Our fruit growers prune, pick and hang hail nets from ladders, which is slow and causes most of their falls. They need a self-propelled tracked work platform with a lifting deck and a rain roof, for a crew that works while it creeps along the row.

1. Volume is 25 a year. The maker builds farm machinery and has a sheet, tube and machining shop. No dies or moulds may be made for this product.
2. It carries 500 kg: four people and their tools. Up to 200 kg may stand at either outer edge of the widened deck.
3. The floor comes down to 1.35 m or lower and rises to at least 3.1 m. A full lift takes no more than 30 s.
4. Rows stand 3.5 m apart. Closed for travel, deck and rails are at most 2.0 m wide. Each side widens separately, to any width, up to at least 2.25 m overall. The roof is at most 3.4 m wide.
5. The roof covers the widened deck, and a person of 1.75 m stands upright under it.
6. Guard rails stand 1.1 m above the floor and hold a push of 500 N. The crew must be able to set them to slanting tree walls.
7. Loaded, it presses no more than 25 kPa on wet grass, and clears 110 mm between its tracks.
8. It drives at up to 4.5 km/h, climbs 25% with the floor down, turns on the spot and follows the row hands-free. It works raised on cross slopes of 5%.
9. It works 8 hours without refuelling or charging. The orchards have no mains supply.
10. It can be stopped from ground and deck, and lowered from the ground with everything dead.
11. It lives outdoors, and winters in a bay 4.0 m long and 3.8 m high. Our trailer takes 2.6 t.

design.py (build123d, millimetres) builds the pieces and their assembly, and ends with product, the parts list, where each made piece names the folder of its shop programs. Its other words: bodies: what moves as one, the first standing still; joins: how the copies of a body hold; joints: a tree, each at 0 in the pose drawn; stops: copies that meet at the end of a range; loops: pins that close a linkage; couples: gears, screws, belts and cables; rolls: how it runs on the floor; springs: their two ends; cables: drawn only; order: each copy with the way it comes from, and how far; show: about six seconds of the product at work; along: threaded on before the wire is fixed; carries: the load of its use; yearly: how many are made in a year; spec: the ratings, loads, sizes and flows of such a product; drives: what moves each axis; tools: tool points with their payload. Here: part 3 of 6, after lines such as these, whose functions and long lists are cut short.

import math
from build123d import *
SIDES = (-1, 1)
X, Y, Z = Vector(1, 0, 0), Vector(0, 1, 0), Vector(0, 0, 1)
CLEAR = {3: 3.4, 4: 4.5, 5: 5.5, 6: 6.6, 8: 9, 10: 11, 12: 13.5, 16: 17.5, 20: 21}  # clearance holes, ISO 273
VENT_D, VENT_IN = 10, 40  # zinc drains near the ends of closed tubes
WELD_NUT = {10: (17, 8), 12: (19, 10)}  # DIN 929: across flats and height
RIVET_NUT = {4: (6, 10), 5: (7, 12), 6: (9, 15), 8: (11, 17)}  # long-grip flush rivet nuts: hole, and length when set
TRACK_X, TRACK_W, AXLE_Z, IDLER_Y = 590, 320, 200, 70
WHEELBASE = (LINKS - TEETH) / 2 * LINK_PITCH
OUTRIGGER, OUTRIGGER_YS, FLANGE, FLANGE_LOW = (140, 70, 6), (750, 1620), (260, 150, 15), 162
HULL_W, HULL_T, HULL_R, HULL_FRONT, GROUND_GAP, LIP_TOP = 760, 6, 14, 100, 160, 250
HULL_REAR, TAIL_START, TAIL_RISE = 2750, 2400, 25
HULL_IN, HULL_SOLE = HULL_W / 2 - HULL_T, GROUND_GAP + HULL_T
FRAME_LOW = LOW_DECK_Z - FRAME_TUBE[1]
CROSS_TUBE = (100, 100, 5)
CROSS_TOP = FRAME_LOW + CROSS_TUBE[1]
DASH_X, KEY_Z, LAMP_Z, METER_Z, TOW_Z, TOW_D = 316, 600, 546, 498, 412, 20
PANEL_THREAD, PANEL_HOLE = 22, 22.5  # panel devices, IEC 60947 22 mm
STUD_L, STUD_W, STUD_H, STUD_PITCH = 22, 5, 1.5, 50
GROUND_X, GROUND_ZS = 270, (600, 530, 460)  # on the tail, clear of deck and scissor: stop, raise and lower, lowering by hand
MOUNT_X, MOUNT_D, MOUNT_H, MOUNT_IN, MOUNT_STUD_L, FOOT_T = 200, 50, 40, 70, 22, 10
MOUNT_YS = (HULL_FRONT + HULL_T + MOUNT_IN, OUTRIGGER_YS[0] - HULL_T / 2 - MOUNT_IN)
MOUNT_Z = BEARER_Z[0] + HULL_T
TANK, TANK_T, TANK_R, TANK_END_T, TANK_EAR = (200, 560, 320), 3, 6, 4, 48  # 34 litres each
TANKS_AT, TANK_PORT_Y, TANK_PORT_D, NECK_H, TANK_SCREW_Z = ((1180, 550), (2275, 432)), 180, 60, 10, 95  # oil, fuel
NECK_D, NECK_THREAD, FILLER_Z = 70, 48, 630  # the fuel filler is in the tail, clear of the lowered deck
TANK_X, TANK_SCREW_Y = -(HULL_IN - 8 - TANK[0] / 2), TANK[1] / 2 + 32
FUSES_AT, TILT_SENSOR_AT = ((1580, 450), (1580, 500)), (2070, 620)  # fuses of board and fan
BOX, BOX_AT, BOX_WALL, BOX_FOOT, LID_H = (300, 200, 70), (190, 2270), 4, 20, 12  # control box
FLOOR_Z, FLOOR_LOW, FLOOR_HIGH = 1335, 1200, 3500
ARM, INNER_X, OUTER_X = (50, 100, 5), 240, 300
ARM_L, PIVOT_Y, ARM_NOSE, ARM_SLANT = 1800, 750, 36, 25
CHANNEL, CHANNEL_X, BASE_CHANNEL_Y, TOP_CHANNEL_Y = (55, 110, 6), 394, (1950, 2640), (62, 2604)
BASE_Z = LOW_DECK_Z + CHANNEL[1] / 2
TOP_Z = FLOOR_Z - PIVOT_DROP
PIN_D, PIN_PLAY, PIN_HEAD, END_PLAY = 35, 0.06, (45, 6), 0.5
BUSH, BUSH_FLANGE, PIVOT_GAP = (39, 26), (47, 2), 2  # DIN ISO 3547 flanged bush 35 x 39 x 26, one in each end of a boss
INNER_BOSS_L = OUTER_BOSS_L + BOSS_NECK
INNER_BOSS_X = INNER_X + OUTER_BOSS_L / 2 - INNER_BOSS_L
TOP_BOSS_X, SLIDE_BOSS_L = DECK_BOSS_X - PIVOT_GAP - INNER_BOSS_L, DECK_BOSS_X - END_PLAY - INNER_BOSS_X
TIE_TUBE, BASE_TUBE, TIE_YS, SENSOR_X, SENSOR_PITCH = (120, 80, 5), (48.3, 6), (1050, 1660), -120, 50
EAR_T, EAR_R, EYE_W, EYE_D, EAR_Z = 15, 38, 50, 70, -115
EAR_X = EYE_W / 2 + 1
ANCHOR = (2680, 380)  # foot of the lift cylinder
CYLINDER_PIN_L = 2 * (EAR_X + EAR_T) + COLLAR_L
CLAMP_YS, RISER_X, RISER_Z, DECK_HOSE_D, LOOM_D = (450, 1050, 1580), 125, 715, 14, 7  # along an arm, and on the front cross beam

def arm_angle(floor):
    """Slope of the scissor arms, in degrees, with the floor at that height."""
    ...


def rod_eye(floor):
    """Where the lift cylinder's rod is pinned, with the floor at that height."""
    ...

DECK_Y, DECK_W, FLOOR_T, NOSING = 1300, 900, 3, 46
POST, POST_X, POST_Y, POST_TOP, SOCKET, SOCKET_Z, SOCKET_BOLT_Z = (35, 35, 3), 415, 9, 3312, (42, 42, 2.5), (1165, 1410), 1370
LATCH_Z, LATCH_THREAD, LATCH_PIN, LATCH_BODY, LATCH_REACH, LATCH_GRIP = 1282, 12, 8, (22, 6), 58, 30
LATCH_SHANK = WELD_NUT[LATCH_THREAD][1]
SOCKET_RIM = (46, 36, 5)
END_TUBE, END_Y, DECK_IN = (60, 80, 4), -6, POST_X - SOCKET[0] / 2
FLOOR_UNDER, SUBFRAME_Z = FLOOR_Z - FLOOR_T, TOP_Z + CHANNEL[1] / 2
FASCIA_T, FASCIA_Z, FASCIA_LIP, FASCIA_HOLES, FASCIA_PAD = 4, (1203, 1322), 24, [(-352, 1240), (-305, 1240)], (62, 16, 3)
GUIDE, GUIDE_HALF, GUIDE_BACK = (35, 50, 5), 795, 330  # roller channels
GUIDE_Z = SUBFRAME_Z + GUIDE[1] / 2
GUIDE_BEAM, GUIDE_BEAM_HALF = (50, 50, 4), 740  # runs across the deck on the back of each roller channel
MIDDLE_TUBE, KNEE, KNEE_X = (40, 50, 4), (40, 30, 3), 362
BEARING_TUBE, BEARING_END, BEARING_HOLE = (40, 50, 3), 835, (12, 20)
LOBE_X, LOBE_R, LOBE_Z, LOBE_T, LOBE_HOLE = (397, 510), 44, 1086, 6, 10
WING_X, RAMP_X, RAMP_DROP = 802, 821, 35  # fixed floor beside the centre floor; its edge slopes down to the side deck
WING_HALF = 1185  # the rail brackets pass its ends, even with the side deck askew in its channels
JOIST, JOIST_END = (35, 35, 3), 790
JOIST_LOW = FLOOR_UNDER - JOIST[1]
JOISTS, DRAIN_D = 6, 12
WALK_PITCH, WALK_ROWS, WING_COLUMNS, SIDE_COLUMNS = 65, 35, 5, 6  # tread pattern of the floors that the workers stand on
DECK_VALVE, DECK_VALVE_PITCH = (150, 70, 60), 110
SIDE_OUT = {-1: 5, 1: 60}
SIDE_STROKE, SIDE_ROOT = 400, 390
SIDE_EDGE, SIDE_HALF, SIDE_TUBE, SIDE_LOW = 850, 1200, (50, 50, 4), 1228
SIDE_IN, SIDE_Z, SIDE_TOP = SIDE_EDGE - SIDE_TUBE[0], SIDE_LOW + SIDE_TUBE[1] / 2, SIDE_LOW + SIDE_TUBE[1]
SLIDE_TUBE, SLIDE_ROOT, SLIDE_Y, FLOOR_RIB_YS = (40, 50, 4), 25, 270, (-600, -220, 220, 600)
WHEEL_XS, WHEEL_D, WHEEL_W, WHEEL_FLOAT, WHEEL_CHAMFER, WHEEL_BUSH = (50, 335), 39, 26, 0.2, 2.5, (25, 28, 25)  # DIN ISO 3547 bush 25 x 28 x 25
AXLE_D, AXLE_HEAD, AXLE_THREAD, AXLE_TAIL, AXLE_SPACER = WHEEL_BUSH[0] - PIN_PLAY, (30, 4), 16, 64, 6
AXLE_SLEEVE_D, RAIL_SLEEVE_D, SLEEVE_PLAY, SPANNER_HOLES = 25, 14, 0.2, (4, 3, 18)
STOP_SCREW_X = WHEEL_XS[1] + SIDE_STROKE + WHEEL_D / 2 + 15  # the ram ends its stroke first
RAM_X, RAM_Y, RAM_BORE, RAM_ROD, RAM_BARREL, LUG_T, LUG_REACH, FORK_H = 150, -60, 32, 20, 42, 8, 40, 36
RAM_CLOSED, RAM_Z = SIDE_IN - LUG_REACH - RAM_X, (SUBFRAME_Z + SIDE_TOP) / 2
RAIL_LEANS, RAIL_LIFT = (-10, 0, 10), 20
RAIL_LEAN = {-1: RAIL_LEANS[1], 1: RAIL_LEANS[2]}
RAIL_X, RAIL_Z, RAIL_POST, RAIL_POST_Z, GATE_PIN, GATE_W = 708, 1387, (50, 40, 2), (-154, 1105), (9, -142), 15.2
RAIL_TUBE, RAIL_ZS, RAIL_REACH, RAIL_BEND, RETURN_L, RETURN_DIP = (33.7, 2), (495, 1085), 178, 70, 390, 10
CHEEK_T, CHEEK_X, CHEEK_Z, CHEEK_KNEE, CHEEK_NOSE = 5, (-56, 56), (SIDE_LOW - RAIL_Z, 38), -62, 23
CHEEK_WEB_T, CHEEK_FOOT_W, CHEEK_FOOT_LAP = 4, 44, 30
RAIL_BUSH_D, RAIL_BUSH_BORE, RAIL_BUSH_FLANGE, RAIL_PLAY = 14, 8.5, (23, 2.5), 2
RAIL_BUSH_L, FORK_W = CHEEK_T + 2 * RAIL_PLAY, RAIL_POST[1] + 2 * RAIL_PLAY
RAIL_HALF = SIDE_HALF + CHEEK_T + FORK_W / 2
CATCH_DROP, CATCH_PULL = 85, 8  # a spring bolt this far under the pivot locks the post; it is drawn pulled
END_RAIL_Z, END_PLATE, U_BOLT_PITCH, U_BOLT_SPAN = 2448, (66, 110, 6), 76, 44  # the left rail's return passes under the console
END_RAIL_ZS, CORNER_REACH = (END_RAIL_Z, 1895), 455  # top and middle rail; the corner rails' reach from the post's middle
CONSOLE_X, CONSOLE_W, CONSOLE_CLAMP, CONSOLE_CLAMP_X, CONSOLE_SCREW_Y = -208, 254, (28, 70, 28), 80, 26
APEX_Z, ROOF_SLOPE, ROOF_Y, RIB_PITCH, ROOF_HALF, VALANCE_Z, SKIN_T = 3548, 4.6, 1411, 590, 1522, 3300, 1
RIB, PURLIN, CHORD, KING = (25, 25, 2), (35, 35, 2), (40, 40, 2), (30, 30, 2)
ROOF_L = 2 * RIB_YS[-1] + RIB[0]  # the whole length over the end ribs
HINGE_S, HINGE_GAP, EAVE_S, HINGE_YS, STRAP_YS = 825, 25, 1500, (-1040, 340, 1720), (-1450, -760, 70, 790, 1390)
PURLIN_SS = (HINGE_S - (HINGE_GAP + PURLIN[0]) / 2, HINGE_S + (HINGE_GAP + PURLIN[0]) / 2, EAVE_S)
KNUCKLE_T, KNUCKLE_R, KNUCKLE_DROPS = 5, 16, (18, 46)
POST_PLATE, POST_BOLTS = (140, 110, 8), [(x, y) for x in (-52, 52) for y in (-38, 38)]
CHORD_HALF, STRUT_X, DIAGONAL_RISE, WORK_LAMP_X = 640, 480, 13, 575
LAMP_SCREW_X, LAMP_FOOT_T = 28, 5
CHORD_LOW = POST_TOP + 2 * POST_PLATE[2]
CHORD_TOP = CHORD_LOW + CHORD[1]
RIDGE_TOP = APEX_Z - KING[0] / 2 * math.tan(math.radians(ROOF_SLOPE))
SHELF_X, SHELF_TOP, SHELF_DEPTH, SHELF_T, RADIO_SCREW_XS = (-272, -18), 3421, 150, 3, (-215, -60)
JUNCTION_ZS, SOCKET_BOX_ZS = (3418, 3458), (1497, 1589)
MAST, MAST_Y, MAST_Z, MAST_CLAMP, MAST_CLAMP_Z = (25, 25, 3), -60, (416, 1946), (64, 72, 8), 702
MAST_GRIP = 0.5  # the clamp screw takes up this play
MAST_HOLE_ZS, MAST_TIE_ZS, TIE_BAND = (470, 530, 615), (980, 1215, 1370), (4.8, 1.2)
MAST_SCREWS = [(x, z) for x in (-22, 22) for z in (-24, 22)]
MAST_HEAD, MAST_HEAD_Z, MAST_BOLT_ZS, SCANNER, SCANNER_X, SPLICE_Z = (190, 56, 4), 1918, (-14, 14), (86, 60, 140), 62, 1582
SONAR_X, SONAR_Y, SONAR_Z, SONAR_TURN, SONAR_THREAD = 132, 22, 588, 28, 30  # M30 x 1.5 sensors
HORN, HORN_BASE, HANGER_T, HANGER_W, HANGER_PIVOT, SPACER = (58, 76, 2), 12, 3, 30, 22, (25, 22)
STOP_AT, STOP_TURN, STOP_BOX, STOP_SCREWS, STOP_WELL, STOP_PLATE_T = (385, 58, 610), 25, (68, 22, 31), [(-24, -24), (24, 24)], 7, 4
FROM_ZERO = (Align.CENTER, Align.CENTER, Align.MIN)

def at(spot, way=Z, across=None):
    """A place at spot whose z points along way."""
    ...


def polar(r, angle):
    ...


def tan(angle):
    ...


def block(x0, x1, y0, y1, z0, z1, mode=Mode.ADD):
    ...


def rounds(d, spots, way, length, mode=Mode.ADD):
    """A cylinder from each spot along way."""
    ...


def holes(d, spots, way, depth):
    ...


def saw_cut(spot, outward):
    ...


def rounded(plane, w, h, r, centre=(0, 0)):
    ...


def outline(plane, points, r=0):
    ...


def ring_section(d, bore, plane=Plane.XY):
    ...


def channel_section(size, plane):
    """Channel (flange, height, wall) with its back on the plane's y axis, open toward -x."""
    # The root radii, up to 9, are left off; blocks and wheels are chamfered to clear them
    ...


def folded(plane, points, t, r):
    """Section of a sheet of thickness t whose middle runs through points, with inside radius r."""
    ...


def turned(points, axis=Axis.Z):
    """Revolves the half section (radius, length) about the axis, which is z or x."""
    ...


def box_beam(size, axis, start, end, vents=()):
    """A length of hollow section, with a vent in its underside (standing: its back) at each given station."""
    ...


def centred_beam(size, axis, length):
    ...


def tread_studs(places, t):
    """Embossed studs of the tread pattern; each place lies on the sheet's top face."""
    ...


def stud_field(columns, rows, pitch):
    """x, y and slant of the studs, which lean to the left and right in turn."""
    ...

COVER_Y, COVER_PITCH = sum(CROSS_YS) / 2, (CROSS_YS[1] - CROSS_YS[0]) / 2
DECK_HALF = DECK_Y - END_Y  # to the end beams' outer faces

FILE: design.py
def make_guide_channel():
    """Its back is at y = 0, and it opens toward -y."""
    with BuildPart() as p:
        extrude(channel_section(GUIDE, Plane.YZ), amount=GUIDE_HALF, both=True)
        holes(CLEAR[10], [(s * STOP_SCREW_X, 0, 0) for s in SIDES], -Y, GUIDE[2])
    return p.part


def make_guide_beam():
    with BuildPart() as p:
        box_beam(GUIDE_BEAM, "X", -GUIDE_BEAM_HALF, GUIDE_BEAM_HALF)
    return p.part


def make_bearing_tube():
    """Its outer end lies toward +x."""
    (width, _, _), (d, inset), length = BEARING_TUBE, BEARING_HOLE, BEARING_END - CHANNEL_X
    with BuildPart() as p:
        centred_beam(BEARING_TUBE, "X", length)
        holes(d, [(length / 2 - inset, -width / 2, 0)], Y, width)
    return p.part


def make_lashing_lug():
    """Origin on its hole."""
    half, top = (LOBE_X[1] - LOBE_X[0]) / 2, SUBFRAME_Z - 12 - LOBE_Z
    with BuildPart() as p:
        with BuildSketch(Plane.XZ):
            Circle(LOBE_R)
            Polygon((-LOBE_R, 0), (LOBE_R, 0), (half, 80), (half, top), (-half, top), (-half, 80), align=None)
            Circle(LOBE_HOLE / 2, mode=Mode.SUBTRACT)
        extrude(amount=LOBE_T / 2, both=True)
    return p.part


def make_middle_beam():
    with BuildPart() as p:
        box_beam(MIDDLE_TUBE, "X", -CHANNEL_X, CHANNEL_X)
        holes(RIVET_NUT[6][0], [(s * DECK_VALVE_PITCH / 2, 0, -MIDDLE_TUBE[1] / 2) for s in SIDES], Z, MIDDLE_TUBE[2])
    return p.part


def make_joist():
    with BuildPart() as p:
        box_beam(JOIST, "X", -JOIST_END, JOIST_END)
    return p.part


def make_joist_foot():
    with BuildPart() as p:
        box_beam(KNEE, "Z", 0, JOIST_LOW - SUBFRAME_Z, [20])
    return p.part


def make_knee():
    with BuildPart() as p:
        box_beam(KNEE, "Z", 0, FLOOR_UNDER - SUBFRAME_Z, [20])
    return p.part


def make_end_beam():
    with BuildPart() as p:
        box_beam(END_TUBE, "X", -DECK_IN, DECK_IN, [s * 280 for s in SIDES])
    return p.part


def make_post_socket():
    with BuildPart() as p:
        box_beam(SOCKET, "Z", *SOCKET_Z)
        holes(CLEAR[LATCH_THREAD], [(SOCKET[0] / 2, 0, z) for z in (LATCH_Z, SOCKET_BOLT_Z)], -X, SOCKET[2])
    return p.part


def make_socket_rim():
    outer, inner, t = SOCKET_RIM
    with BuildPart() as p:
        extrude(rounded(Plane.XY, outer, outer, 7), amount=t)
        extrude(rounded(Plane.XY, inner, inner, 3), amount=t, mode=Mode.SUBTRACT)
    return p.part


def make_weld_nut(thread):
    flats, height = WELD_NUT[thread]
    with BuildPart() as p:
        with BuildSketch():
            RegularPolygon(flats / 2, 6, major_radius=False)
            Circle(thread / 2, mode=Mode.SUBTRACT)
        extrude(amount=height)
    return p.part


def spring_bolt(pulled):
    """Origin on the face that its nut is welded to."""
    run, drop = polar(LATCH_GRIP, -45)
    with BuildPart() as p:
        with BuildLine(Plane.XZ):
            FilletPolyline((pulled - 12, 0), (pulled + LATCH_REACH, 0), (pulled + LATCH_REACH + run, drop), radius=LATCH_PIN)
        with BuildSketch(Plane.YZ.offset(pulled - 12)):
            Circle(LATCH_PIN / 2)
        sweep()
        rounds(LATCH_THREAD, [(0, 0, 0)], X, LATCH_SHANK)
        rounds(LATCH_BODY[0], [(LATCH_SHANK, 0, 0)], X, LATCH_BODY[1])
    return p.part


def make_post_latch():
    """Spring bolt that holds a roof post at its height; origin on the socket's outer face."""
    return spring_bolt(0)


def make_rail_catch():
    """Spring bolt that keeps a rail post in its notch, drawn as a hand pulls it; origin on the outer cheek."""
    return spring_bolt(CATCH_PULL)


def make_fascia():
    (low, top), t = FASCIA_Z, FASCIA_T
    with BuildPart() as p:
        extrude(folded(Plane.YZ, [(-t / 2, top), (-t / 2, low + t / 2), (-FASCIA_LIP, low + t / 2)], t, t), amount=DECK_IN, both=True)
        holes(CLEAR[6], [(x, 0, z) for x, z in FASCIA_HOLES], -Y, t)
    return p.part


def make_fascia_pad():
    with BuildPart() as p:
        extrude(rounded(Plane.XZ, *FASCIA_PAD[:2], 3), amount=FASCIA_PAD[2])
    return p.part


FLOOR_HALF, FLOOR_BEND = DECK_HALF + FASCIA_T + FLOOR_T, 4
FLOOR_NOTCH = DECK_Y - POST_Y - SOCKET[1] / 2 - 10
FLOOR_STUDS, NOSING_STUDS, NOSING_STUD_Z = stud_field(8, 24, 2 * STUD_PITCH), stud_field(18, 1, STUD_PITCH - 8), 27


def make_centre_floor():
    """Both ends fold down over the fascias; origin in the middle of the top face."""
    t, end = FLOOR_T, FLOOR_HALF - FLOOR_T / 2
    with BuildPart() as p:
        extrude(folded(Plane.YZ, [(-end, -NOSING), (-end, -t / 2), (end, -t / 2), (end, -NOSING)], t, FLOOR_BEND), amount=DECK_IN - 2, both=True)
        block(-DECK_W / 2, DECK_W / 2, -FLOOR_NOTCH, FLOOR_NOTCH, -t, 0)
        noses = [Rot(0, 0, turn) * at((x, -FLOOR_HALF, -NOSING_STUD_Z), -Y, X) * Rot(0, 0, slant * 2 / 3) for turn in (0, 180) for x, _, slant in NOSING_STUDS]
        tread_studs([Pos(x, y, 0) * Rot(0, 0, slant) for x, y, slant in FLOOR_STUDS] + noses, t)
    return p.part


def walk_studs(columns):
    return stud_field(columns, WALK_ROWS, WALK_PITCH)


def walk_surface(columns):
    """Tread pattern of a floor that lies on z = 0, with a drain hole in every other gap between the studs of every third row"""
    studs = walk_studs(columns)
    gaps = [studs[row * columns + column] for row in range(0, WALK_ROWS - 1, 3) for column in range(0, columns - 1, 2)]
    holes(DRAIN_D, [(x + WALK_PITCH / 2, y + WALK_PITCH / 2, 0) for x, y, _ in gaps], Z, FLOOR_T)
    tread_studs([Pos(x, y, FLOOR_T) * Rot(0, 0, slant) for x, y, slant in studs], FLOOR_T)


WING_MID, SIDE_MID = (DECK_W / 2 + WING_X) / 2, (SIDE_ROOT + SIDE_EDGE) / 2


def make_wing_floor():
    """Origin under the middle of its flat."""
    t = FLOOR_T
    with BuildPart() as p:
        section = [(DECK_W / 2 - WING_MID, t / 2), (WING_X - WING_MID, t / 2), (RAMP_X - WING_MID, t - RAMP_DROP)]
        extrude(folded(Plane.XZ, section, t, FLOOR_BEND), amount=WING_HALF, both=True)
        walk_surface(WING_COLUMNS)
    return p.part


def make_ram_lug():
    """Origin on its hole; the root lies toward +x."""
    with BuildPart() as p:
        with BuildSketch():
            Circle(20)
            Polygon((0, -20), (LUG_REACH, -32), (LUG_REACH, 32), (0, 20), align=None)
            Circle(8.1, mode=Mode.SUBTRACT)
        extrude(amount=LUG_T / 2, both=True)
    return p.part


def ram_fork(toward):
    """Fork round the origin, whose throat lies along x on that side; its upper prong is tapped M16."""
    rounds(34, [(0, 0, -FORK_H / 2)], Z, FORK_H)
    block(0, toward * 48, -17, 17, -FORK_H / 2, FORK_H / 2)
    block(-toward * 20, toward * 36, -20, 20, -LUG_T / 2 - 0.5, LUG_T / 2 + 0.5, Mode.SUBTRACT)
    holes(16, [(0, 0, -FORK_H / 2)], Z, FORK_H)
    holes(16.2, [(0, 0, 0)], -Z, FORK_H / 2)


RAM_DEAD, RAM_PISTON = 62, 35


def make_ram_barrel():
    end, inside = RAM_CLOSED - 65, RAM_DEAD + RAM_PISTON + SIDE_STROKE
    with BuildPart() as p:
        turned([(0, 48), (RAM_BARREL / 2, 48), (RAM_BARREL / 2, end), (RAM_ROD / 2 + 0.05, end), (RAM_ROD / 2 + 0.05, inside), (RAM_BORE / 2, inside), (RAM_BORE / 2, RAM_DEAD), (0, RAM_DEAD)], Axis.X)
        ram_fork(1)
        rounds(18, [(x, -RAM_BARREL / 2 + 3, 0) for x in (RAM_DEAD + 8, inside - 8)], -Y, 15)
    return p.part


def make_ram_rod():
    foot = RAM_DEAD - RAM_CLOSED
    with BuildPart() as p:
        turned([(0, -48), (RAM_ROD / 2, -48), (RAM_ROD / 2, foot + RAM_PISTON), (RAM_BORE / 2 - 0.05, foot + RAM_PISTON), (RAM_BORE / 2 - 0.05, foot), (0, foot)], Axis.X)
        ram_fork(-1)
    return p.part


def make_deck_valve():
    """Hangs under the middle beam."""
    w, d, h = DECK_VALVE
    with BuildPart() as p:
        block(-w / 2, w / 2, -d / 2, d / 2, 0, -h)
        for s in SIDES:
            block(s * 2, s * 44, -25, 25, -h, -h - 42)
            rounds(38, [(s * 23, -70, -h - 22)], Y, 140)
        holes(CLEAR[6], [(s * DECK_VALVE_PITCH / 2, 0, 0) for s in SIDES], -Z, h)
    return p.part


# ---------------------------------------------------------------- side decks and their rails


def make_edge_beam():
    mid = SIDE_HALF - SIDE_TUBE[0] / 2
    with BuildPart() as p:
        box_beam(SIDE_TUBE, "Y", -SIDE_HALF, SIDE_HALF, [s * (mid - 2 * VENT_IN) for s in SIDES])
        for s in SIDES:
            saw_cut((0, s * mid, 0), (-1, s, 0))
    return p.part


def make_end_arm():
    """Its mitre is that of the front arm; the rear one lies upside down."""
    with BuildPart() as p:
        box_beam(SIDE_TUBE, "X", SIDE_ROOT, SIDE_EDGE)
        saw_cut((SIDE_EDGE - SIDE_TUBE[0] / 2, 0, 0), (1, 1, 0))
    return p.part


def make_slide_beam():
    with BuildPart() as p:
        box_beam(SLIDE_TUBE, "X", SLIDE_ROOT, SIDE_IN, [SIDE_IN - VENT_IN])
        holes(AXLE_SLEEVE_D + SLEEVE_PLAY, [(x, -SLIDE_TUBE[0] / 2, GUIDE_Z - SIDE_Z) for x in WHEEL_XS], Y, SLIDE_TUBE[0])
    return p.part


def make_axle_sleeve():
    """Welded through the slide beam, so that the axle's nut clamps solid steel."""
    with BuildPart() as p:
        extrude(ring_section(AXLE_SLEEVE_D, AXLE_THREAD + 0.5), amount=-SLIDE_TUBE[0])
    return p.part


def make_floor_rib():
    with BuildPart() as p:
        box_beam(JOIST, "X", SIDE_ROOT, SIDE_IN, [SIDE_IN - VENT_IN])
    return p.part


def make_side_floor():
    with BuildPart() as p:
        Box(SIDE_EDGE - SIDE_ROOT, 2 * (SIDE_HALF - 1), FLOOR_T, align=FROM_ZERO)
        walk_surface(SIDE_COLUMNS)
    return p.part


AXLE_JOURNAL = AXLE_SPACER + WHEEL_W - AXLE_HEAD[1] - 0.5


def make_wheel_axle():
    """Origin on the shoulder that bears on the sleeve; the tail is M16, and a pin spanner holds the head."""
    r, head, tail = AXLE_D / 2, AXLE_HEAD[0] / 2, AXLE_THREAD / 2
    top = AXLE_JOURNAL + AXLE_HEAD[1]
    with BuildPart() as p:
        turned([(0, -AXLE_TAIL), (tail - 1.5, -AXLE_TAIL), (tail, 1.5 - AXLE_TAIL), (tail, 0), (r, 0), (r, AXLE_JOURNAL), (head, AXLE_JOURNAL), (head, top - 0.5), (head - 0.5, top), (0, top)])
        holes(SPANNER_HOLES[0], [(s * SPANNER_HOLES[2] / 2, 0, top) for s in SIDES], -Z, SPANNER_HOLES[1])
    return p.part


def make_deck_wheel():
    """Origin on the face of its hub, which runs against the slide beam."""
    bore, r, hub, recess = WHEEL_BUSH[1] / 2, WHEEL_D / 2, WHEEL_BUSH[1] / 2 + 3, AXLE_HEAD[0] / 2 + 0.5
    start, end, floor = AXLE_SPACER, AXLE_SPACER + WHEEL_W, AXLE_JOURNAL - 0.3
    with BuildPart() as p:
        turned([(bore, WHEEL_FLOAT), (hub, WHEEL_FLOAT), (hub, start), (r - 1, start), (r, start + 1), (r, end - WHEEL_CHAMFER), (r - WHEEL_CHAMFER, end), (recess, end), (recess, floor), (bore, floor)])
    return p.part


def make_wheel_bush():
    bore, d, length = WHEEL_BUSH
    with BuildPart() as p:
        extrude(ring_section(d, bore), amount=length)
    return p.part


def make_rail_cheek():
    """Origin on the rail's pivot, at the foot of its slot. The gate below has a notch for each lean."""
    (inner, outer), (low, top) = CHEEK_X, CHEEK_Z
    play = GATE_W - RAIL_BUSH_D
    notches, half_lift, lifted = [Vector(GATE_PIN).rotate(Axis.Z, -lean) for lean in RAIL_LEANS], Vector(0, RAIL_LIFT / 2), Vector(0, RAIL_LIFT - play / 2)
    with BuildPart() as p:
        with BuildSketch(Plane.XZ) as sketch:
            Polygon((inner, low), (outer, low), (outer, CHEEK_KNEE), (CHEEK_NOSE, top), (-CHEEK_NOSE, top), (inner + 9, CHEEK_KNEE), (inner, CHEEK_KNEE), align=None)
            fillet(sketch.vertices().group_by(Axis.Y)[-1], 12)
            with Locations(half_lift, *[notch + half_lift for notch in notches]):
                SlotCenterToCenter(RAIL_LIFT - play, GATE_W, rotation=90, mode=Mode.SUBTRACT)
            with BuildLine(mode=Mode.PRIVATE) as swing:
                ThreePointArc(*[notch + lifted for notch in notches])
            SlotArc(swing.edge(), GATE_W, mode=Mode.SUBTRACT)
            with Locations((0, -CATCH_DROP)):
                Circle(CLEAR[LATCH_PIN] / 2, mode=Mode.SUBTRACT)
        extrude(amount=CHEEK_T / 2, both=True)
    return p.part


def make_cheek_web():
    with BuildPart() as p:
        Box(CHEEK_WEB_T, FORK_W, CHEEK_KNEE - CHEEK_Z[0], align=FROM_ZERO)
    return p.part

def make_cheek_foot():
    """Ties the outer cheek, right under its gate, to the end arm."""
    with BuildPart() as p:
        extrude(rounded(Plane.XY, CHEEK_FOOT_W, FORK_W + 2 * CHEEK_T + CHEEK_FOOT_LAP, 3), amount=-CHEEK_T)
    return p.part


def make_rail_bush():
    """Screwed tight on the post, it runs in the cheek's slot or gate."""
    (flange, t), bore = RAIL_BUSH_FLANGE, RAIL_BUSH_BORE / 2
    with BuildPart() as p:
        turned([(bore, 0), (RAIL_BUSH_D / 2, 0), (RAIL_BUSH_D / 2, RAIL_BUSH_L), (flange / 2, RAIL_BUSH_L), (flange / 2, RAIL_BUSH_L + t - 0.5), (flange / 2 - 0.5, RAIL_BUSH_L + t), (bore, RAIL_BUSH_L + t)])
    return p.part


def make_rail_sleeve():
    """Welded through the post, and tapped M8 for the bushes' screws."""
    with BuildPart() as p:
        extrude(ring_section(RAIL_SLEEVE_D, 8), amount=-RAIL_POST[1])
    return p.part


def make_return_plug():
    """Its three ribs are a millimetre larger than the tube's bore."""
    bore = RAIL_TUBE[0] - 2 * RAIL_TUBE[1]
    with BuildPart() as p:
        rounds(RAIL_TUBE[0], [(0, 0, 0)], Z, 5)
        fillet(p.edges().sort_by(Axis.Z)[-1], 3)
        rounds(bore - 3, [(0, 0, 0)], -Z, 18)
        rounds(bore + 1, [(0, 0, -z) for z in (3, 8, 13)], -Z, 2)
    return p.part


def make_rail_post():
    """Origin on the pivot; it fits either end of the deck."""
    w, d, _ = RAIL_POST
    with BuildPart() as p:
        box_beam(RAIL_POST, "Z", *RAIL_POST_Z)
        holes(RAIL_SLEEVE_D + SLEEVE_PLAY, [(x, -d / 2, z) for x, z in ((0, 0), GATE_PIN)], Y, d)
        holes(14, [(-w / 2, 0, z) for z in RAIL_ZS], X, w)  # zinc runs through into the tubes
        holes(CLEAR[LATCH_PIN], [(x, -d / 2, z) for x, z in [polar(CATCH_DROP, lean - 90) for lean in RAIL_LEANS]], Y, d)  # for the catch, at each lean
    return p.part


def make_rail_bow():
    start = RAIL_POST[0] / 2
    with BuildPart() as p:
        with BuildLine():
            FilletPolyline((start, -RAIL_HALF), (RAIL_REACH, -RAIL_HALF), (RAIL_REACH, RAIL_HALF), (start, RAIL_HALF), radius=RAIL_BEND)
        with BuildSketch(Plane(origin=(start, -RAIL_HALF, 0), z_dir=X)):
            Circle(RAIL_TUBE[0] / 2)
            Circle(RAIL_TUBE[0] / 2 - RAIL_TUBE[1], mode=Mode.SUBTRACT)
        sweep()
    return p.part


def make_rail_return():
    """Origin on the post's face; it runs inward along -x, and its root is cut for the dip."""
    with BuildPart() as p:
        extrude(ring_section(RAIL_TUBE[0], RAIL_TUBE[0] - 2 * RAIL_TUBE[1], Plane.YZ.offset(-RETURN_L)), amount=RETURN_L + 10)
        saw_cut((0, 0, 0), (1, 0, -tan(RETURN_DIP)))
    return p.part


# ---------------------------------------------------------------- posts, end rail and console

END_RAIL_HALF = POST_X - POST[0] / 2 - END_PLATE[2]


def make_roof_post():
    w = POST[0]
    with BuildPart() as p:
        box_beam(POST, "Z", SOCKET_Z[0] + 5, POST_TOP, [POST_TOP - VENT_IN])
        holes(CLEAR[LATCH_PIN], [(w / 2, 0, LATCH_Z)], -X, POST[2])
        holes(RIVET_NUT[6][0], [(w / 2, 0, z) for z in SOCKET_BOX_ZS], -X, POST[2])
        holes(14, [(w / 2, 0, z) for z in END_RAIL_ZS], -X, POST[2])  # zinc runs through into the corner rail
    return p.part


def make_post_plate():
    with BuildPart() as p:
        extrude(rounded(Plane.XY, *POST_PLATE[:2], 10), amount=POST_PLATE[2])
        holes(CLEAR[10], [(x, y, 0) for x, y in POST_BOLTS], Z, POST_PLATE[2])
    return p.part


def make_corner_rail():
    """Bow on a roof post's outer face, which closes the gap to an open side deck's rail; origin as the post's."""
    start, (top, low) = POST[0] / 2, END_RAIL_ZS
    with BuildPart() as p:
        with BuildLine():
            FilletPolyline((start, 0, low), (CORNER_REACH, 0, low), (CORNER_REACH, 0, top), (start, 0, top), radius=RAIL_BEND)
        with BuildSketch(Plane(origin=(start, 0, low), z_dir=X)):
            Circle(RAIL_TUBE[0] / 2)
            Circle(RAIL_TUBE[0] / 2 - RAIL_TUBE[1], mode=Mode.SUBTRACT)
        sweep()
    return p.part


def make_end_rail():
    with BuildPart() as p:
        extrude(ring_section(RAIL_TUBE[0], RAIL_TUBE[0] - 2 * RAIL_TUBE[1], Plane.YZ), amount=END_RAIL_HALF, both=True)
    return p.part


U_BOLT_LEGS = [(s * U_BOLT_SPAN / 2, k * U_BOLT_PITCH / 2) for k in SIDES for s in SIDES]


def make_end_rail_plate():
    w, h, t = END_PLATE
    with BuildPart() as p:
        with BuildSketch(Plane.YZ):
            RectangleRounded(w, h, 6)
            Circle(VENT_D, mode=Mode.SUBTRACT)
            with Locations(*U_BOLT_LEGS):
                Circle(CLEAR[8] / 2, mode=Mode.SUBTRACT)
        extrude(amount=t / 2, both=True)
    return p.part


U_BOLT_L = POST[0] + END_PLATE[2] + 14


def make_u_bolt():
    """Square U-bolt; origin on the post's outer face, legs toward -x."""
    half = U_BOLT_SPAN / 2
    with BuildPart() as p:
        with BuildLine():
            FilletPolyline((-U_BOLT_L, -half), (4, -half), (4, half), (-U_BOLT_L, half), radius=9)
        with BuildSketch(Plane(origin=(-U_BOLT_L, -half, 0), z_dir=X)):
            Circle(4)
        sweep()
    return p.part


def make_console_clamp():
    """Half of a pipe clamp, DIN 3015."""
    w, d, h = CONSOLE_CLAMP
    with BuildPart() as p:
        extrude(rounded(Plane.XY.offset(0.5), w, d, 6), amount=h - 0.5)
        holes(RAIL_TUBE[0], [(-w / 2, 0, 0)], X, w)
        holes(CLEAR[6], [(0, s * CONSOLE_SCREW_Y, 0) for s in SIDES], Z, h)
    return p.part


CONSOLE_TOP, CONSOLE_STOP, CONSOLE_WELL = 146, (-84, 20), 70


def make_console():
    """Origin under its foot, above the rail; its back faces the sensor end."""
    half = CONSOLE_W / 2
    with BuildPart() as p:
        extrude(outline(Plane.YZ, [(-40, 0), (110, 0), (150, 45), (150, CONSOLE_TOP - 30), (90, CONSOLE_TOP), (-34, CONSOLE_TOP), (-52, 95), (-52, 52)], 8), amount=half, both=True)
        extrude(outline(Plane.XZ.offset(36), [(-half + 2, 60), (half - 2, 60), (half - 2, 96), (70, 108), (30, 140), (-30, 140), (-70, 108), (-half + 2, 96)], 5), amount=22)
        block(-44, 8, -62, -36, 62, CONSOLE_TOP)  # strain relief of the cable
        for x in (-20, 55):
            rounds(12, [(x, 45, CONSOLE_TOP)], Z, 20)  # drive and lift levers
            rounds(26, [(x, 45, CONSOLE_TOP + 14)], Z, 22)
        with BuildLine():
            FilletPolyline((-half - 3, -20, 90), (-half - 3, -30, 202), (half + 3, -30, 202), (half + 3, -20, 90), radius=10)
        with BuildSketch(Plane(origin=(-half - 3, -20, 90), z_dir=(0, -10, 112))):
            Circle(5)
        sweep()  # guard hoop
        block(-half - 30, -half + 2, 10, 60, 112, 190)  # key box
        holes(PANEL_THREAD, [(*CONSOLE_STOP, CONSOLE_TOP)], -Z, CONSOLE_WELL)
        holes(6, [(s * CONSOLE_CLAMP_X, k * CONSOLE_SCREW_Y, 0) for s in SIDES for k in SIDES], Z, 14)
    return p.part


# ---------------------------------------------------------------- roof; a sloping rib has x down the slope and its middle at z = 0

RIB_START, RIB_END = KING[0] / 2 / math.cos(math.radians(ROOF_SLOPE)), PURLIN_SS[0] - PURLIN[0] / 2


def rib_under(x):
    """Height of the ribs' underside at that distance from the middle."""
    return APEX_Z - x * tan(ROOF_SLOPE) - RIB[1] / math.cos(math.radians(ROOF_SLOPE))


def make_ridge():
    with BuildPart() as p:
        box_beam(KING, "Y", -ROOF_L / 2, ROOF_L / 2)
    return p.part


def make_purlin():
    with BuildPart() as p:
        box_beam(PURLIN, "Y", -ROOF_L / 2, ROOF_L / 2)
    return p.part


def make_centre_rib():
    start = RIB_START + RIB[1] / 2 * tan(ROOF_SLOPE)
    with BuildPart() as p:
        box_beam(RIB, "X", 0, RIB_END, [start + VENT_IN, RIB_END - VENT_IN])
        saw_cut((start, 0, 0), (-1, 0, -tan(ROOF_SLOPE)))
    return p.part


def make_wing_rib():
    with BuildPart() as p:
        centred_beam(RIB, "X", PURLIN_SS[2] - PURLIN_SS[1] - PURLIN[0])
    return p.part


def make_knuckle():
    """Hinge leaf of a roof wing; origin on the hinge line under the purlins. The lower hole takes the locking bolt."""
    near, far, low = HINGE_GAP / 2, HINGE_GAP / 2 + PURLIN[0], KNUCKLE_DROPS[1]
    with BuildPart() as p:
        with BuildSketch(Plane.XZ):
            with Locations((0, -sum(KNUCKLE_DROPS) / 2)):
                SlotCenterToCenter(low - KNUCKLE_DROPS[0], 2 * KNUCKLE_R, rotation=90)
            Polygon((near, 0), (far, 0), (KNUCKLE_R, -low), (0, -low), (0, KNUCKLE_R - KNUCKLE_DROPS[0]), align=None)
            with Locations(*[(0, -z) for z in KNUCKLE_DROPS]):
                Circle(CLEAR[10] / 2, mode=Mode.SUBTRACT)
        extrude(amount=KNUCKLE_T / 2, both=True)
    return p.part


def make_chord():
    with BuildPart() as p:
        box_beam(CHORD, "X", -CHORD_HALF, CHORD_HALF)
        holes(RIVET_NUT[5][0], [(s * WORK_LAMP_X + k * LAMP_SCREW_X, 0, CHORD[1] / 2) for s in SIDES for k in SIDES], -Z, CHORD[2])
    return p.part


def make_king_post():
    with BuildPart() as p:
        box_beam(KING, "Z", 0, RIDGE_TOP - KING[1] - CHORD_TOP, [VENT_IN])
    return p.part


def make_strut():
    height = rib_under(STRUT_X) - CHORD_TOP
    with BuildPart() as p:
        box_beam(RIB, "Z", 0, height + 10)
        saw_cut((0, 0, height), (tan(ROOF_SLOPE), 0, 1))
        holes(RIVET_NUT[5][0], [(0, RIB[1] / 2, z - CHORD_TOP) for z in JUNCTION_ZS], -Y, RIB[2])
    return p.part


DIAGONAL_RUN = STRUT_X - RIB[0] / 2 - KING[0] / 2
DIAGONAL_Z = CHORD_TOP + 15 + DIAGONAL_RUN / 2 * tan(DIAGONAL_RISE)


def make_diagonal():
    half = DIAGONAL_RUN / 2 / math.cos(math.radians(DIAGONAL_RISE))
    with BuildPart() as p:
        box_beam(RIB, "X", -half - 10, half + 10, [0])
        for s in SIDES:
            saw_cut((s * half, 0, 0), (s, 0, s * tan(DIAGONAL_RISE)))
    return p.part


def make_roof_skin():
    with BuildPart() as p:
        Box(ROOF_HALF, ROOF_L + 4 * SKIN_T, SKIN_T, align=(Align.MIN, Align.CENTER, Align.MIN))
    return p.part


VALANCE_X = polar(ROOF_HALF, ROOF_SLOPE)[0] - 2


def make_side_valance():
    with BuildPart() as p:
        Box(SKIN_T, ROOF_L + 2 * SKIN_T, APEX_Z - (VALANCE_X + SKIN_T) * tan(ROOF_SLOPE) - VALANCE_Z, align=(Align.MIN, Align.CENTER, Align.MIN))
    return p.part


def make_gable_valance():
    rise, eave = APEX_Z - VALANCE_Z, APEX_Z - VALANCE_X * tan(ROOF_SLOPE) - VALANCE_Z
    with BuildPart() as p:
        extrude(outline(Plane.XZ, [(-VALANCE_X, 0), (VALANCE_X, 0), (VALANCE_X, eave), (0, rise), (-VALANCE_X, eave)]), amount=SKIN_T / 2, both=True)
    return p.part


def make_roof_strap():
    """Webbing round a purlin, with both ends on the skin."""
    side, t = PURLIN[0] / 2 + 0.5, 1
    with BuildPart() as p:
        section = [(-side - 45, -t / 2), (-side, -t / 2), (-side, -PURLIN[1] - t / 2), (side, -PURLIN[1] - t / 2), (side, 0)]
        extrude(folded(Plane.XZ, section, t, 1), amount=25, both=True)
    return p.part


def make_work_lamp():
    with BuildPart() as p:
        extrude(rounded(Plane.XZ.offset(24), 104, 100, 14, (0, 40)), amount=48)
        extrude(rounded(Plane.XZ.offset(72), 86, 82, 9, (0, 40)), amount=-3, mode=Mode.SUBTRACT)
        block(-16, 16, -30, 10, 0, 18)
        extrude(rounded(Plane.XY, 2 * LAMP_SCREW_X + 16, 26, 5), amount=LAMP_FOOT_T)
        holes(CLEAR[5], [(s * LAMP_SCREW_X, 0, 0) for s in SIDES], Z, LAMP_FOOT_T)
    return p.part


def make_junction_box():
    """Origin on the strut's face, level with the lower screw."""
    pitch = JUNCTION_ZS[1] - JUNCTION_ZS[0]
    with BuildPart() as p:
        extrude(rounded(Plane.XZ, 80, 82, 6, (78, pitch / 2 + 4)), amount=45)
        block(-12, 45, 0, -8, -12, pitch + 12)
        rounds(14, [(x, -22, -15) for x in (64, 92)], -Z, 14)
        rounds(14, [(116, -22, z) for z in (20, 42)], X, 16)
        holes(CLEAR[5], [(0, 0, z) for z in (0, pitch)], -Y, 8)
    return p.part


RADIO_Y = SHELF_DEPTH / 2


def make_radio_shelf():
    """Origin on the chord's rear face, level with the shelf's top."""
    t = SHELF_T
    with BuildPart() as p:
        extrude(folded(Plane.YZ.offset(SHELF_X[0]), [(t / 2, CHORD_LOW + 6 - SHELF_TOP), (t / 2, -t / 2), (SHELF_DEPTH, -t / 2)], t, t), amount=SHELF_X[1] - SHELF_X[0], dir=X)
        holes(CLEAR[6], [(x, RADIO_Y, 0) for x in RADIO_SCREW_XS], -Z, t)
    return p.part


def make_radio():
    with BuildPart() as p:
        extrude(rounded(Plane.XZ.offset(-15), 205, 82, 6, (-143, 41)), amount=-120)
        rounds(18, [(-210, 15, 45)], -Y, 8)
        rounds(88, [(0, 20, 44)], Y, 80)  # loudspeaker
        holes(6, [(x, RADIO_Y, 0) for x in RADIO_SCREW_XS], Z, 12)
    return p.part


def make_socket_box():
    """Origin on the post's outer face, level with the lower screw."""
    pitch = SOCKET_BOX_ZS[1] - SOCKET_BOX_ZS[0]
    with BuildPart() as p:
        extrude(rounded(Plane.XZ, 98, 124, 5, (-49, pitch / 2)), amount=28, both=True)
        rounds(26, [(-55, 0, pitch / 2 - 62)], -Z, 55)
        holes(CLEAR[6], [(0, 0, z) for z in (0, pitch)], -X, 6)
        holes(12, [(-6, 0, z) for z in (0, pitch)], -X, 92)
    return p.part


# ---------------------------------------------------------------- mast, sensors and stop boxes

MAST_FACE = MAST_Y - MAST[1] / 2


def make_mast():
    with BuildPart() as p:
        box_beam(MAST, "Z", *MAST_Z)
        holes(RIVET_NUT[5][0], [(0, -MAST[1] / 2, MAST_HEAD_Z + z) for z in MAST_BOLT_ZS], Y, MAST[2])
        holes(RIVET_NUT[4][0], [(0, -MAST[1] / 2, SPLICE_Z)], Y, MAST[2])
        holes(CLEAR[5], [(0, -MAST[1] / 2, z) for z in MAST_HOLE_ZS], Y, MAST[2])
    return p.part


MAST_LEAD_D = 5
MAST_LEAD = (-(MAST[0] + MAST_LEAD_D) / 2, -3)


def make_cable_tie():
    """Round the mast and the lead at its side."""
    (width, t), (x, y) = TIE_BAND, MAST_LEAD
    with BuildPart() as p:
        for grow, mode in ((t, Mode.ADD), (0, Mode.SUBTRACT)):
            extrude(rounded(Plane.XY, MAST[0] + 2 * grow, MAST[1] + 2 * grow, 2 * MAST[2] + grow), amount=width, mode=mode)
            extrude(rounded(Plane.XY, 2 * (MAST_LEAD_D + grow), MAST_LEAD_D + 2 * grow, 2 + grow, (x + MAST_LEAD_D / 2, y)), amount=width, mode=mode)
    return p.part


SADDLE_H = MAST_GRIP - MAST_FACE


def make_mast_saddle():
    """z points forward, away from the nose beam."""
    w, h, _ = MAST_CLAMP
    with BuildPart() as p:
        Box(w, h, SADDLE_H, align=FROM_ZERO)
        block(-MAST[0] / 2 - 0.2, MAST[0] / 2 + 0.2, -h / 2, h / 2, -MAST_FACE - MAST[1], SADDLE_H, Mode.SUBTRACT)
        holes(CLEAR[6], [(x, z, 0) for x, z in MAST_SCREWS], Z, SADDLE_H)
    return p.part


def make_mast_clamp():
    w, h, t = MAST_CLAMP
    with BuildPart() as p:
        with BuildSketch():
            RectangleRounded(w, h, 5)
            with Locations(*MAST_SCREWS):
                Circle(CLEAR[6] / 2, mode=Mode.SUBTRACT)
            with Locations((0, MAST_SCREWS[0][1]), (0, MAST_SCREWS[1][1])):
                SlotOverall(24, 8, mode=Mode.SUBTRACT)
            Circle(4, mode=Mode.SUBTRACT)
        extrude(amount=t)
    return p.part


def make_mast_head():
    w, h, t = MAST_HEAD
    with BuildPart() as p:
        extrude(rounded(Plane.XZ, w, h, 6), amount=t)
        holes(CLEAR[6], [(s * SCANNER_X, 0, z) for s in SIDES for z in MAST_BOLT_ZS], -Y, t)
        holes(CLEAR[5], [(0, 0, z) for z in MAST_BOLT_ZS], -Y, t)
    return p.part


def make_row_scanner():
    """Origin in the middle of its back."""
    w, d, h = SCANNER
    with BuildPart() as p:
        extrude(outline(Plane.YZ, [(0, -h / 2), (0, h / 2), (8 - d, h / 2), (8 - d, h / 2 - 14), (-d, h / 2 - 46), (-d, -h / 2 + 22), (4 - d, -h / 2 + 20), (4 - d, -h / 2)], 0.8), amount=w / 2, both=True)
        rounds(12, [(-30, 4 - d, -h / 2 + 10)], -Y, 2)
        rounds(12, [(x, -d / 2, -h / 2) for x in (-20, 16)], -Z, 22)
        holes(6, [(0, 0, z) for z in MAST_BOLT_ZS], -Y, 12)
    return p.part


def make_y_splitter():
    with BuildPart() as p:
        extrude(rounded(Plane.XZ, 32, 26, 4), amount=16)
        rounds(13, [(x, -8, 13) for x in (-9, 9)], Z, 40)
        rounds(13, [(0, -8, -13)], -Z, 50)
        holes(CLEAR[4], [(0, 0, 0)], -Y, 16)
    return p.part


HANGER_TOP = FRAME_LOW - SPACER[1] - SONAR_Z


def make_sonar_hanger():
    """Origin on the sensor's axis, which is x; the top leg lies toward -x."""
    t = HANGER_T
    with BuildPart() as p:
        extrude(folded(Plane.XZ, [(-t / 2, 0), (-t / 2, HANGER_TOP - t / 2), (-HANGER_PIVOT - 14, HANGER_TOP - t / 2)], t, t), amount=HANGER_W / 2, both=True)
        rounds(HORN[0] + 2, [(0, 0, 0)], -X, t)
        holes(SONAR_THREAD + 0.5, [(0, 0, 0)], -X, t)
        holes(CLEAR[8], [(-HANGER_PIVOT, 0, HANGER_TOP)], -Z, t)
    return p.part


def make_sonar_spacer():
    d, h = SPACER
    with BuildPart() as p:
        turned([(CLEAR[8] / 2, 0), (d / 2 - 1, 0), (d / 2, 1), (d / 2, h - 1), (d / 2 - 1, h), (CLEAR[8] / 2, h)])
    return p.part


def make_sonar():
    """Ultrasonic sensor, M30 x 1.5, with its back nut and M12 plug; origin behind the hanger."""
    with BuildPart() as p:
        rounds(SONAR_THREAD, [(0, 0, 0)], Z, HANGER_T + HORN_BASE + 6)
        with BuildSketch():
            RegularPolygon(18, 6, major_radius=False)
        extrude(amount=-5)
        rounds(26, [(0, 0, 0)], -Z, 44)
        rounds(14, [(0, 0, 0)], -Z, 62)
    return p.part


def make_sonar_horn():
    (d, length, wall), thread = HORN, SONAR_THREAD / 2
    with BuildPart() as p:
        turned([(thread, 0), (d / 2 - 1, 0), (d / 2, 1), (d / 2, length - 0.5), (d / 2 - 0.5, length), (d / 2 - wall, length), (d / 2 - wall, HORN_BASE), (thread, HORN_BASE)])
    return p.part


def make_stop_plate():
    """Hangs from the low deck's frame; the box sits on z = 0, and y is up."""
    half = STOP_BOX[0] / 2
    with BuildPart() as p:
        extrude(outline(Plane.XY, [(-half, -half), (half, -half), (half, FRAME_LOW - STOP_AT[2]), (-half, FRAME_LOW - STOP_AT[2])]), amount=-STOP_PLATE_T)
        holes(4, [(x, y, 0) for x, y in STOP_SCREWS], -Z, STOP_PLATE_T)
    return p.part


def make_stop_base():
    size, height, _ = STOP_BOX
    with BuildPart() as p:
        extrude(rounded(Plane.XY, size, size, 7), amount=height)
        holes(CLEAR[4], [(x, y, 0) for x, y in STOP_SCREWS], Z, height)
    return p.part


def make_stop_lid():
    size, _, height = STOP_BOX
    with BuildPart() as p:
        extrude(rounded(Plane.XY, size, size, 7), amount=height)
        fillet(p.edges().group_by(Axis.Z)[-1], 4)
        holes(8, [(k * x, y, height) for x, y in STOP_SCREWS for k in SIDES], -Z, STOP_WELL)
        holes(CLEAR[4], [(x, y, 0) for x, y in STOP_SCREWS], Z, height)
        holes(PANEL_THREAD, [(0, 0, height)], -Z, 20)
    return p.part


def make_stop_button():
    with BuildPart() as p:
        turned([(0, -16), (PANEL_THREAD / 2, -16), (PANEL_THREAD / 2, 0), (15, 0), (15, 16), (20, 19), (20, 27), (16, 31), (0, 33)])
    return p.part


# ---------------------------------------------------------------- standard fasteners

HEX = {6: (10, 4), 8: (13, 5.3), 10: (16, 6.4), 12: (18, 7.5), 16: (24, 10)}  # ISO 4017: across flats, head
CAP = {4: 7, 5: 8.5, 6: 10, 8: 13, 10: 16, 12: 18, 16: 24}  # ISO 4762: head
BUTTON = {3: (5.7, 1.65), 4: (7.6, 2.2), 5: (9.5, 2.75), 6: (10.5, 3.3), 8: (14, 4.4)}  # ISO 7380: head
NYLOC = {6: (10, 7), 8: (13, 9.2), 10: (16, 11.4), 12: (18, 14.4), 16: (24, 19.6), 20: (30, 24)}  # ISO 7040: across flats, height
WASHER = {20: (21, 37, 3)}  # ISO 7089


def rivet_nut(thread):
    d, length = RIVET_NUT[thread]
    with BuildPart() as p:
        extrude(ring_section(d, thread), amount=-length)
        holes(thread + 0.8, [(0, 0, 0)], -Z, length - thread)
    return p.part


def fastener(name):
    """A screw, nut or washer by its standard and size, such as ISO4017 M12x30."""
    standard, size = name.split(" M")
    d, length = (*map(int, size.split("x")), 0)[:2]
    with BuildPart() as p:
        if standard == "ISO7089":
            extrude(ring_section(WASHER[d][1], WASHER[d][0]), amount=WASHER[d][2])
        elif standard == "ISO7380":
            head, height = BUTTON[d]
            turned([(0, 0), (head / 2, 0), (head / 2, 0.15 * height), (0.4 * head, 0.6 * height), (0.22 * head, height), (0, height)])
        elif standard == "ISO4762":
            rounds(CAP[d], [(0, 0, 0)], Z, d)
        else:
            flats, height = (HEX if standard == "ISO4017" else NYLOC)[d]
            with BuildSketch():
                RegularPolygon(flats / 2, 6, major_radius=False)
                if standard == "ISO7040":
                    Circle(d / 2, mode=Mode.SUBTRACT)
            extrude(amount=height)
        if length:
            rounds(d, [(0, 0, 0)], -Z, length)
    return p.part


FASTENERS = {
    "Roller bolt": "ISO4017 M16x30", "Carrier bolt": "ISO4017 M12x25", "Idler screw": "ISO4762 M16x40", "Adjuster screw": "ISO4762 M10x25",
    "Tail rod washer": "ISO7089 M20", "Tail rod nut": "ISO7040 M20", "Grease cover screw": "ISO7380 M6x10", "Drive bolt": "ISO4017 M12x30",
    "Sprocket screw": "ISO4762 M12x40", "Outrigger bolt": "ISO4017 M12x20", "Scraper bolt": "ISO4017 M12x35", "Bearer screw": "ISO7380 M6x12",
    "Mount bolt": "ISO4017 M10x25", "Coupling screw": "ISO4762 M8x25", "Bell bolt": "ISO4017 M8x35", "Pump bolt": "ISO4017 M12x30", "Gear pump bolt": "ISO4017 M10x30", "Wall screw": "ISO7380 M8x16",
    "Tank screw": "ISO7380 M8x25", "Cover screw": "ISO7380 M6x20", "Reel screw": "ISO7380 M8x25", "Sheave screw": "ISO7380 M8x50", "Clamp screw": "ISO7380 M6x25", "Entry screw": "ISO4762 M4x20",
    "Battery screw": "ISO4762 M5x8", "Floor screw": "ISO4762 M6x12", "Valve screw": "ISO4762 M6x16", "Mount nut": "ISO7040 M10", "Board screw": "ISO7380 M3x6", "Lid screw": "ISO4762 M5x25",
    "Sheet screw": "ISO7380 M6x10", "Trestle bolt": "ISO4017 M10x20", "Sensor screw": "ISO4762 M5x10",
    "Ram bolt": "ISO4017 M16x40", "Deck valve screw": "ISO4762 M6x80", "Axle nut": "ISO7040 M16",
    "Deck stop screw": "ISO4017 M10x25", "Rail screw": "ISO7380 M8x25",
    "Post bolt": "ISO4017 M12x16", "Roof bolt": "ISO4017 M10x30", "Roof nut": "ISO7040 M10",
    "Wing bolt": "ISO4017 M10x25", "Wing nut": "ISO7040 M10", "U-bolt nut": "ISO7040 M8", "Console screw": "ISO4762 M6x65", "Lamp screw": "ISO4762 M5x20",
    "Junction screw": "ISO4762 M5x20", "Radio screw": "ISO7380 M6x12", "Socket box screw": "ISO4762 M6x25", "Saddle screw": "ISO4762 M6x100",
    "Mast clamp screw": "ISO4017 M8x12", "Mast head screw": "ISO7380 M5x16", "Scanner screw": "ISO7380 M6x12", "Splitter screw": "ISO4762 M4x30",
    "Hanger bolt": "ISO4017 M8x45", "Stop box screw": "ISO4762 M4x50",
}

# ---------------------------------------------------------------- where things stand


def placed(piece, places):
    return [place * piece for place in places]


def fasteners(name, places):
    return placed(fastener(FASTENERS[name]), places)


def flip(side):
    """Turns a right-hand piece over about y for the left."""
    return Rot(0, 0 if side > 0 else 180, 0)


def swing(side):
    """Turns a right-hand piece round about z for the left."""
    return Rot(0, 0, 0 if side > 0 else 180)


UNIT = {s: Pos(s * TRACK_X, IDLER_Y, AXLE_Z) for s in SIDES}
DRIVE = {s: UNIT[s] * Pos(0, WHEELBASE, 0) * flip(s) for s in SIDES}
TANKS = [Pos(TANK_X, y, z) for y, z in TANKS_AT]
FILLER = at((TANK_X, HULL_REAR, FILLER_Z), Y, -X)
WALL_UNITS = [at((HULL_IN, *spot), -X, Y) for spot in (TILT_SENSOR_AT, *FUSES_AT)]
GROUND = [at((GROUND_X, HULL_REAR, z), Y, X) for z in GROUND_ZS]
MOUNTS = [Pos(s * MOUNT_X, y, MOUNT_Z) for y in MOUNT_YS for s in SIDES]
# On each tank: top front, top rear, bottom front, bottom rear. The oil comes back before the baffle, and is drawn behind it.
TANK_PORTS = [tank * at((0, s * TANK_PORT_Y, k * TANK[2] / 2), k * Z) for tank in TANKS for k in (1, -1) for s in SIDES]
FITTINGS = [port * Pos(0, 0, NECK_H) for port in TANK_PORTS]
COVERS = [Pos(0, COVER_Y + k * COVER_PITCH / 2, CROSS_TOP) * swing(s) for s in SIDES for k in SIDES]
CONTROL = Pos(*BOX_AT, HULL_SOLE)
BEARERS = [Pos(0, HULL_FRONT + HULL_T, 0), Pos(0, OUTRIGGER_YS[0] - HULL_T / 2, 0) * swing(-1)]
DASH_ZS = (KEY_Z, LAMP_Z, METER_Z)

TILT, STAGE = arm_angle(FLOOR_Z), (TOP_Z - BASE_Z) / 2
LOWER_INNER = Pos(0, PIVOT_Y, BASE_Z) * Rot(TILT, 0, 0)
LOWER_OUTER = Pos(0, PIVOT_Y, BASE_Z + STAGE) * Rot(-TILT, 0, 0)
UPPER_INNER = Pos(0, PIVOT_Y, BASE_Z + STAGE) * Rot(TILT, 0, 0)
UPPER_OUTER = Pos(0, PIVOT_Y, TOP_Z) * Rot(-TILT, 0, 0)
# The pin bosses' inner ends: base, lower cross, rear knee, front knee, upper cross, top.
PIVOTS = [frame * at((s * x, y, 0), s * X, Z) for frame, y, x in (
    (LOWER_INNER, 0, INNER_BOSS_X), (LOWER_INNER, ARM_L / 2, INNER_BOSS_X), (LOWER_INNER, ARM_L, INNER_BOSS_X),
    (UPPER_INNER, 0, INNER_BOSS_X), (UPPER_INNER, ARM_L / 2, INNER_BOSS_X), (UPPER_OUTER, 0, TOP_BOSS_X)) for s in SIDES]
BUSH_SEATS = [pivot * Pos(0, 0, INNER_BOSS_L + PIVOT_GAP + END_PLAY) for pivot in PIVOTS]
# On each side: the cross beam's clamp, those under the lower inner arm, and those on the top arm.
CLAMPS = {s: [at((s * RISER_X, PIVOT_Y + CROSS_TUBE[0] / 2, RISER_Z), Y, s * X),
              *[frame * at((s * x, y, k * ARM[1] / 2), k * Z, s * X) for frame, x, k in ((LOWER_INNER, INNER_X, -1), (UPPER_OUTER, OUTER_X, 1)) for y in CLAMP_YS]] for s in SIDES}
SLIDES = [frame * at((s * INNER_BOSS_X, ARM_L, 0), s * X, Z) for frame in (LOWER_OUTER, UPPER_INNER) for s in SIDES]
SLIDE_Y_DRAWN = PIVOT_Y + polar(ARM_L, TILT)[0]
FOOT, EYE = Vector(0, *ANCHOR), rod_eye(FLOOR_Z)
LIFT_WAY = (EYE - FOOT).normalized()
PIN_TIP = (EAR_X + EAR_T - CYLINDER_PIN_L) * X
CYLINDER_PINS = [at(FOOT + PIN_TIP, X, Z), at(EYE + PIN_TIP, X, Y)]
HEIGHT_SENSOR = LOWER_INNER * at((SENSOR_X, TIE_YS[1] - TIE_TUBE[0] / 2, 0), -Y, X)

ENDS = [Pos(0, DECK_Y, 0) * swing(k) * Pos(0, -DECK_Y, 0) for k in (1, -1)]  # the front end, and the same turned round
CORNERS = [end * Pos(s * POST_X, POST_Y, 0) * swing(s) for end in ENDS for s in SIDES]
LATCHES = [corner * Pos(SOCKET[0] / 2, 0, LATCH_Z) for corner in CORNERS]
DECK_STOPS = [end * at((s * STOP_SCREW_X, GUIDE_BACK, GUIDE_Z), Y) for end in ENDS for s in SIDES]
SHUT = {s: Pos(0, DECK_Y, 0) * swing(s) for s in SIDES}
SIDE = {s: SHUT[s] * Pos(SIDE_OUT[s], 0, 0) for s in SIDES}
RAIL = {s: SIDE[s] * Pos(RAIL_X, 0, RAIL_Z) * Rot(0, RAIL_LEAN[s], 0) for s in SIDES}
RAM_FOOT = {s: SHUT[s] * Pos(RAM_X, RAM_Y, RAM_Z) for s in SIDES}
RAM_HEAD = {s: SIDE[s] * Pos(RAM_X + RAM_CLOSED, RAM_Y, RAM_Z) for s in SIDES}
AXLES = [SIDE[s] * at((x, k * (DECK_Y - SLIDE_Y - SLIDE_TUBE[0] / 2), GUIDE_Z), -k * Y) for s in SIDES for k in SIDES for x in WHEEL_XS]
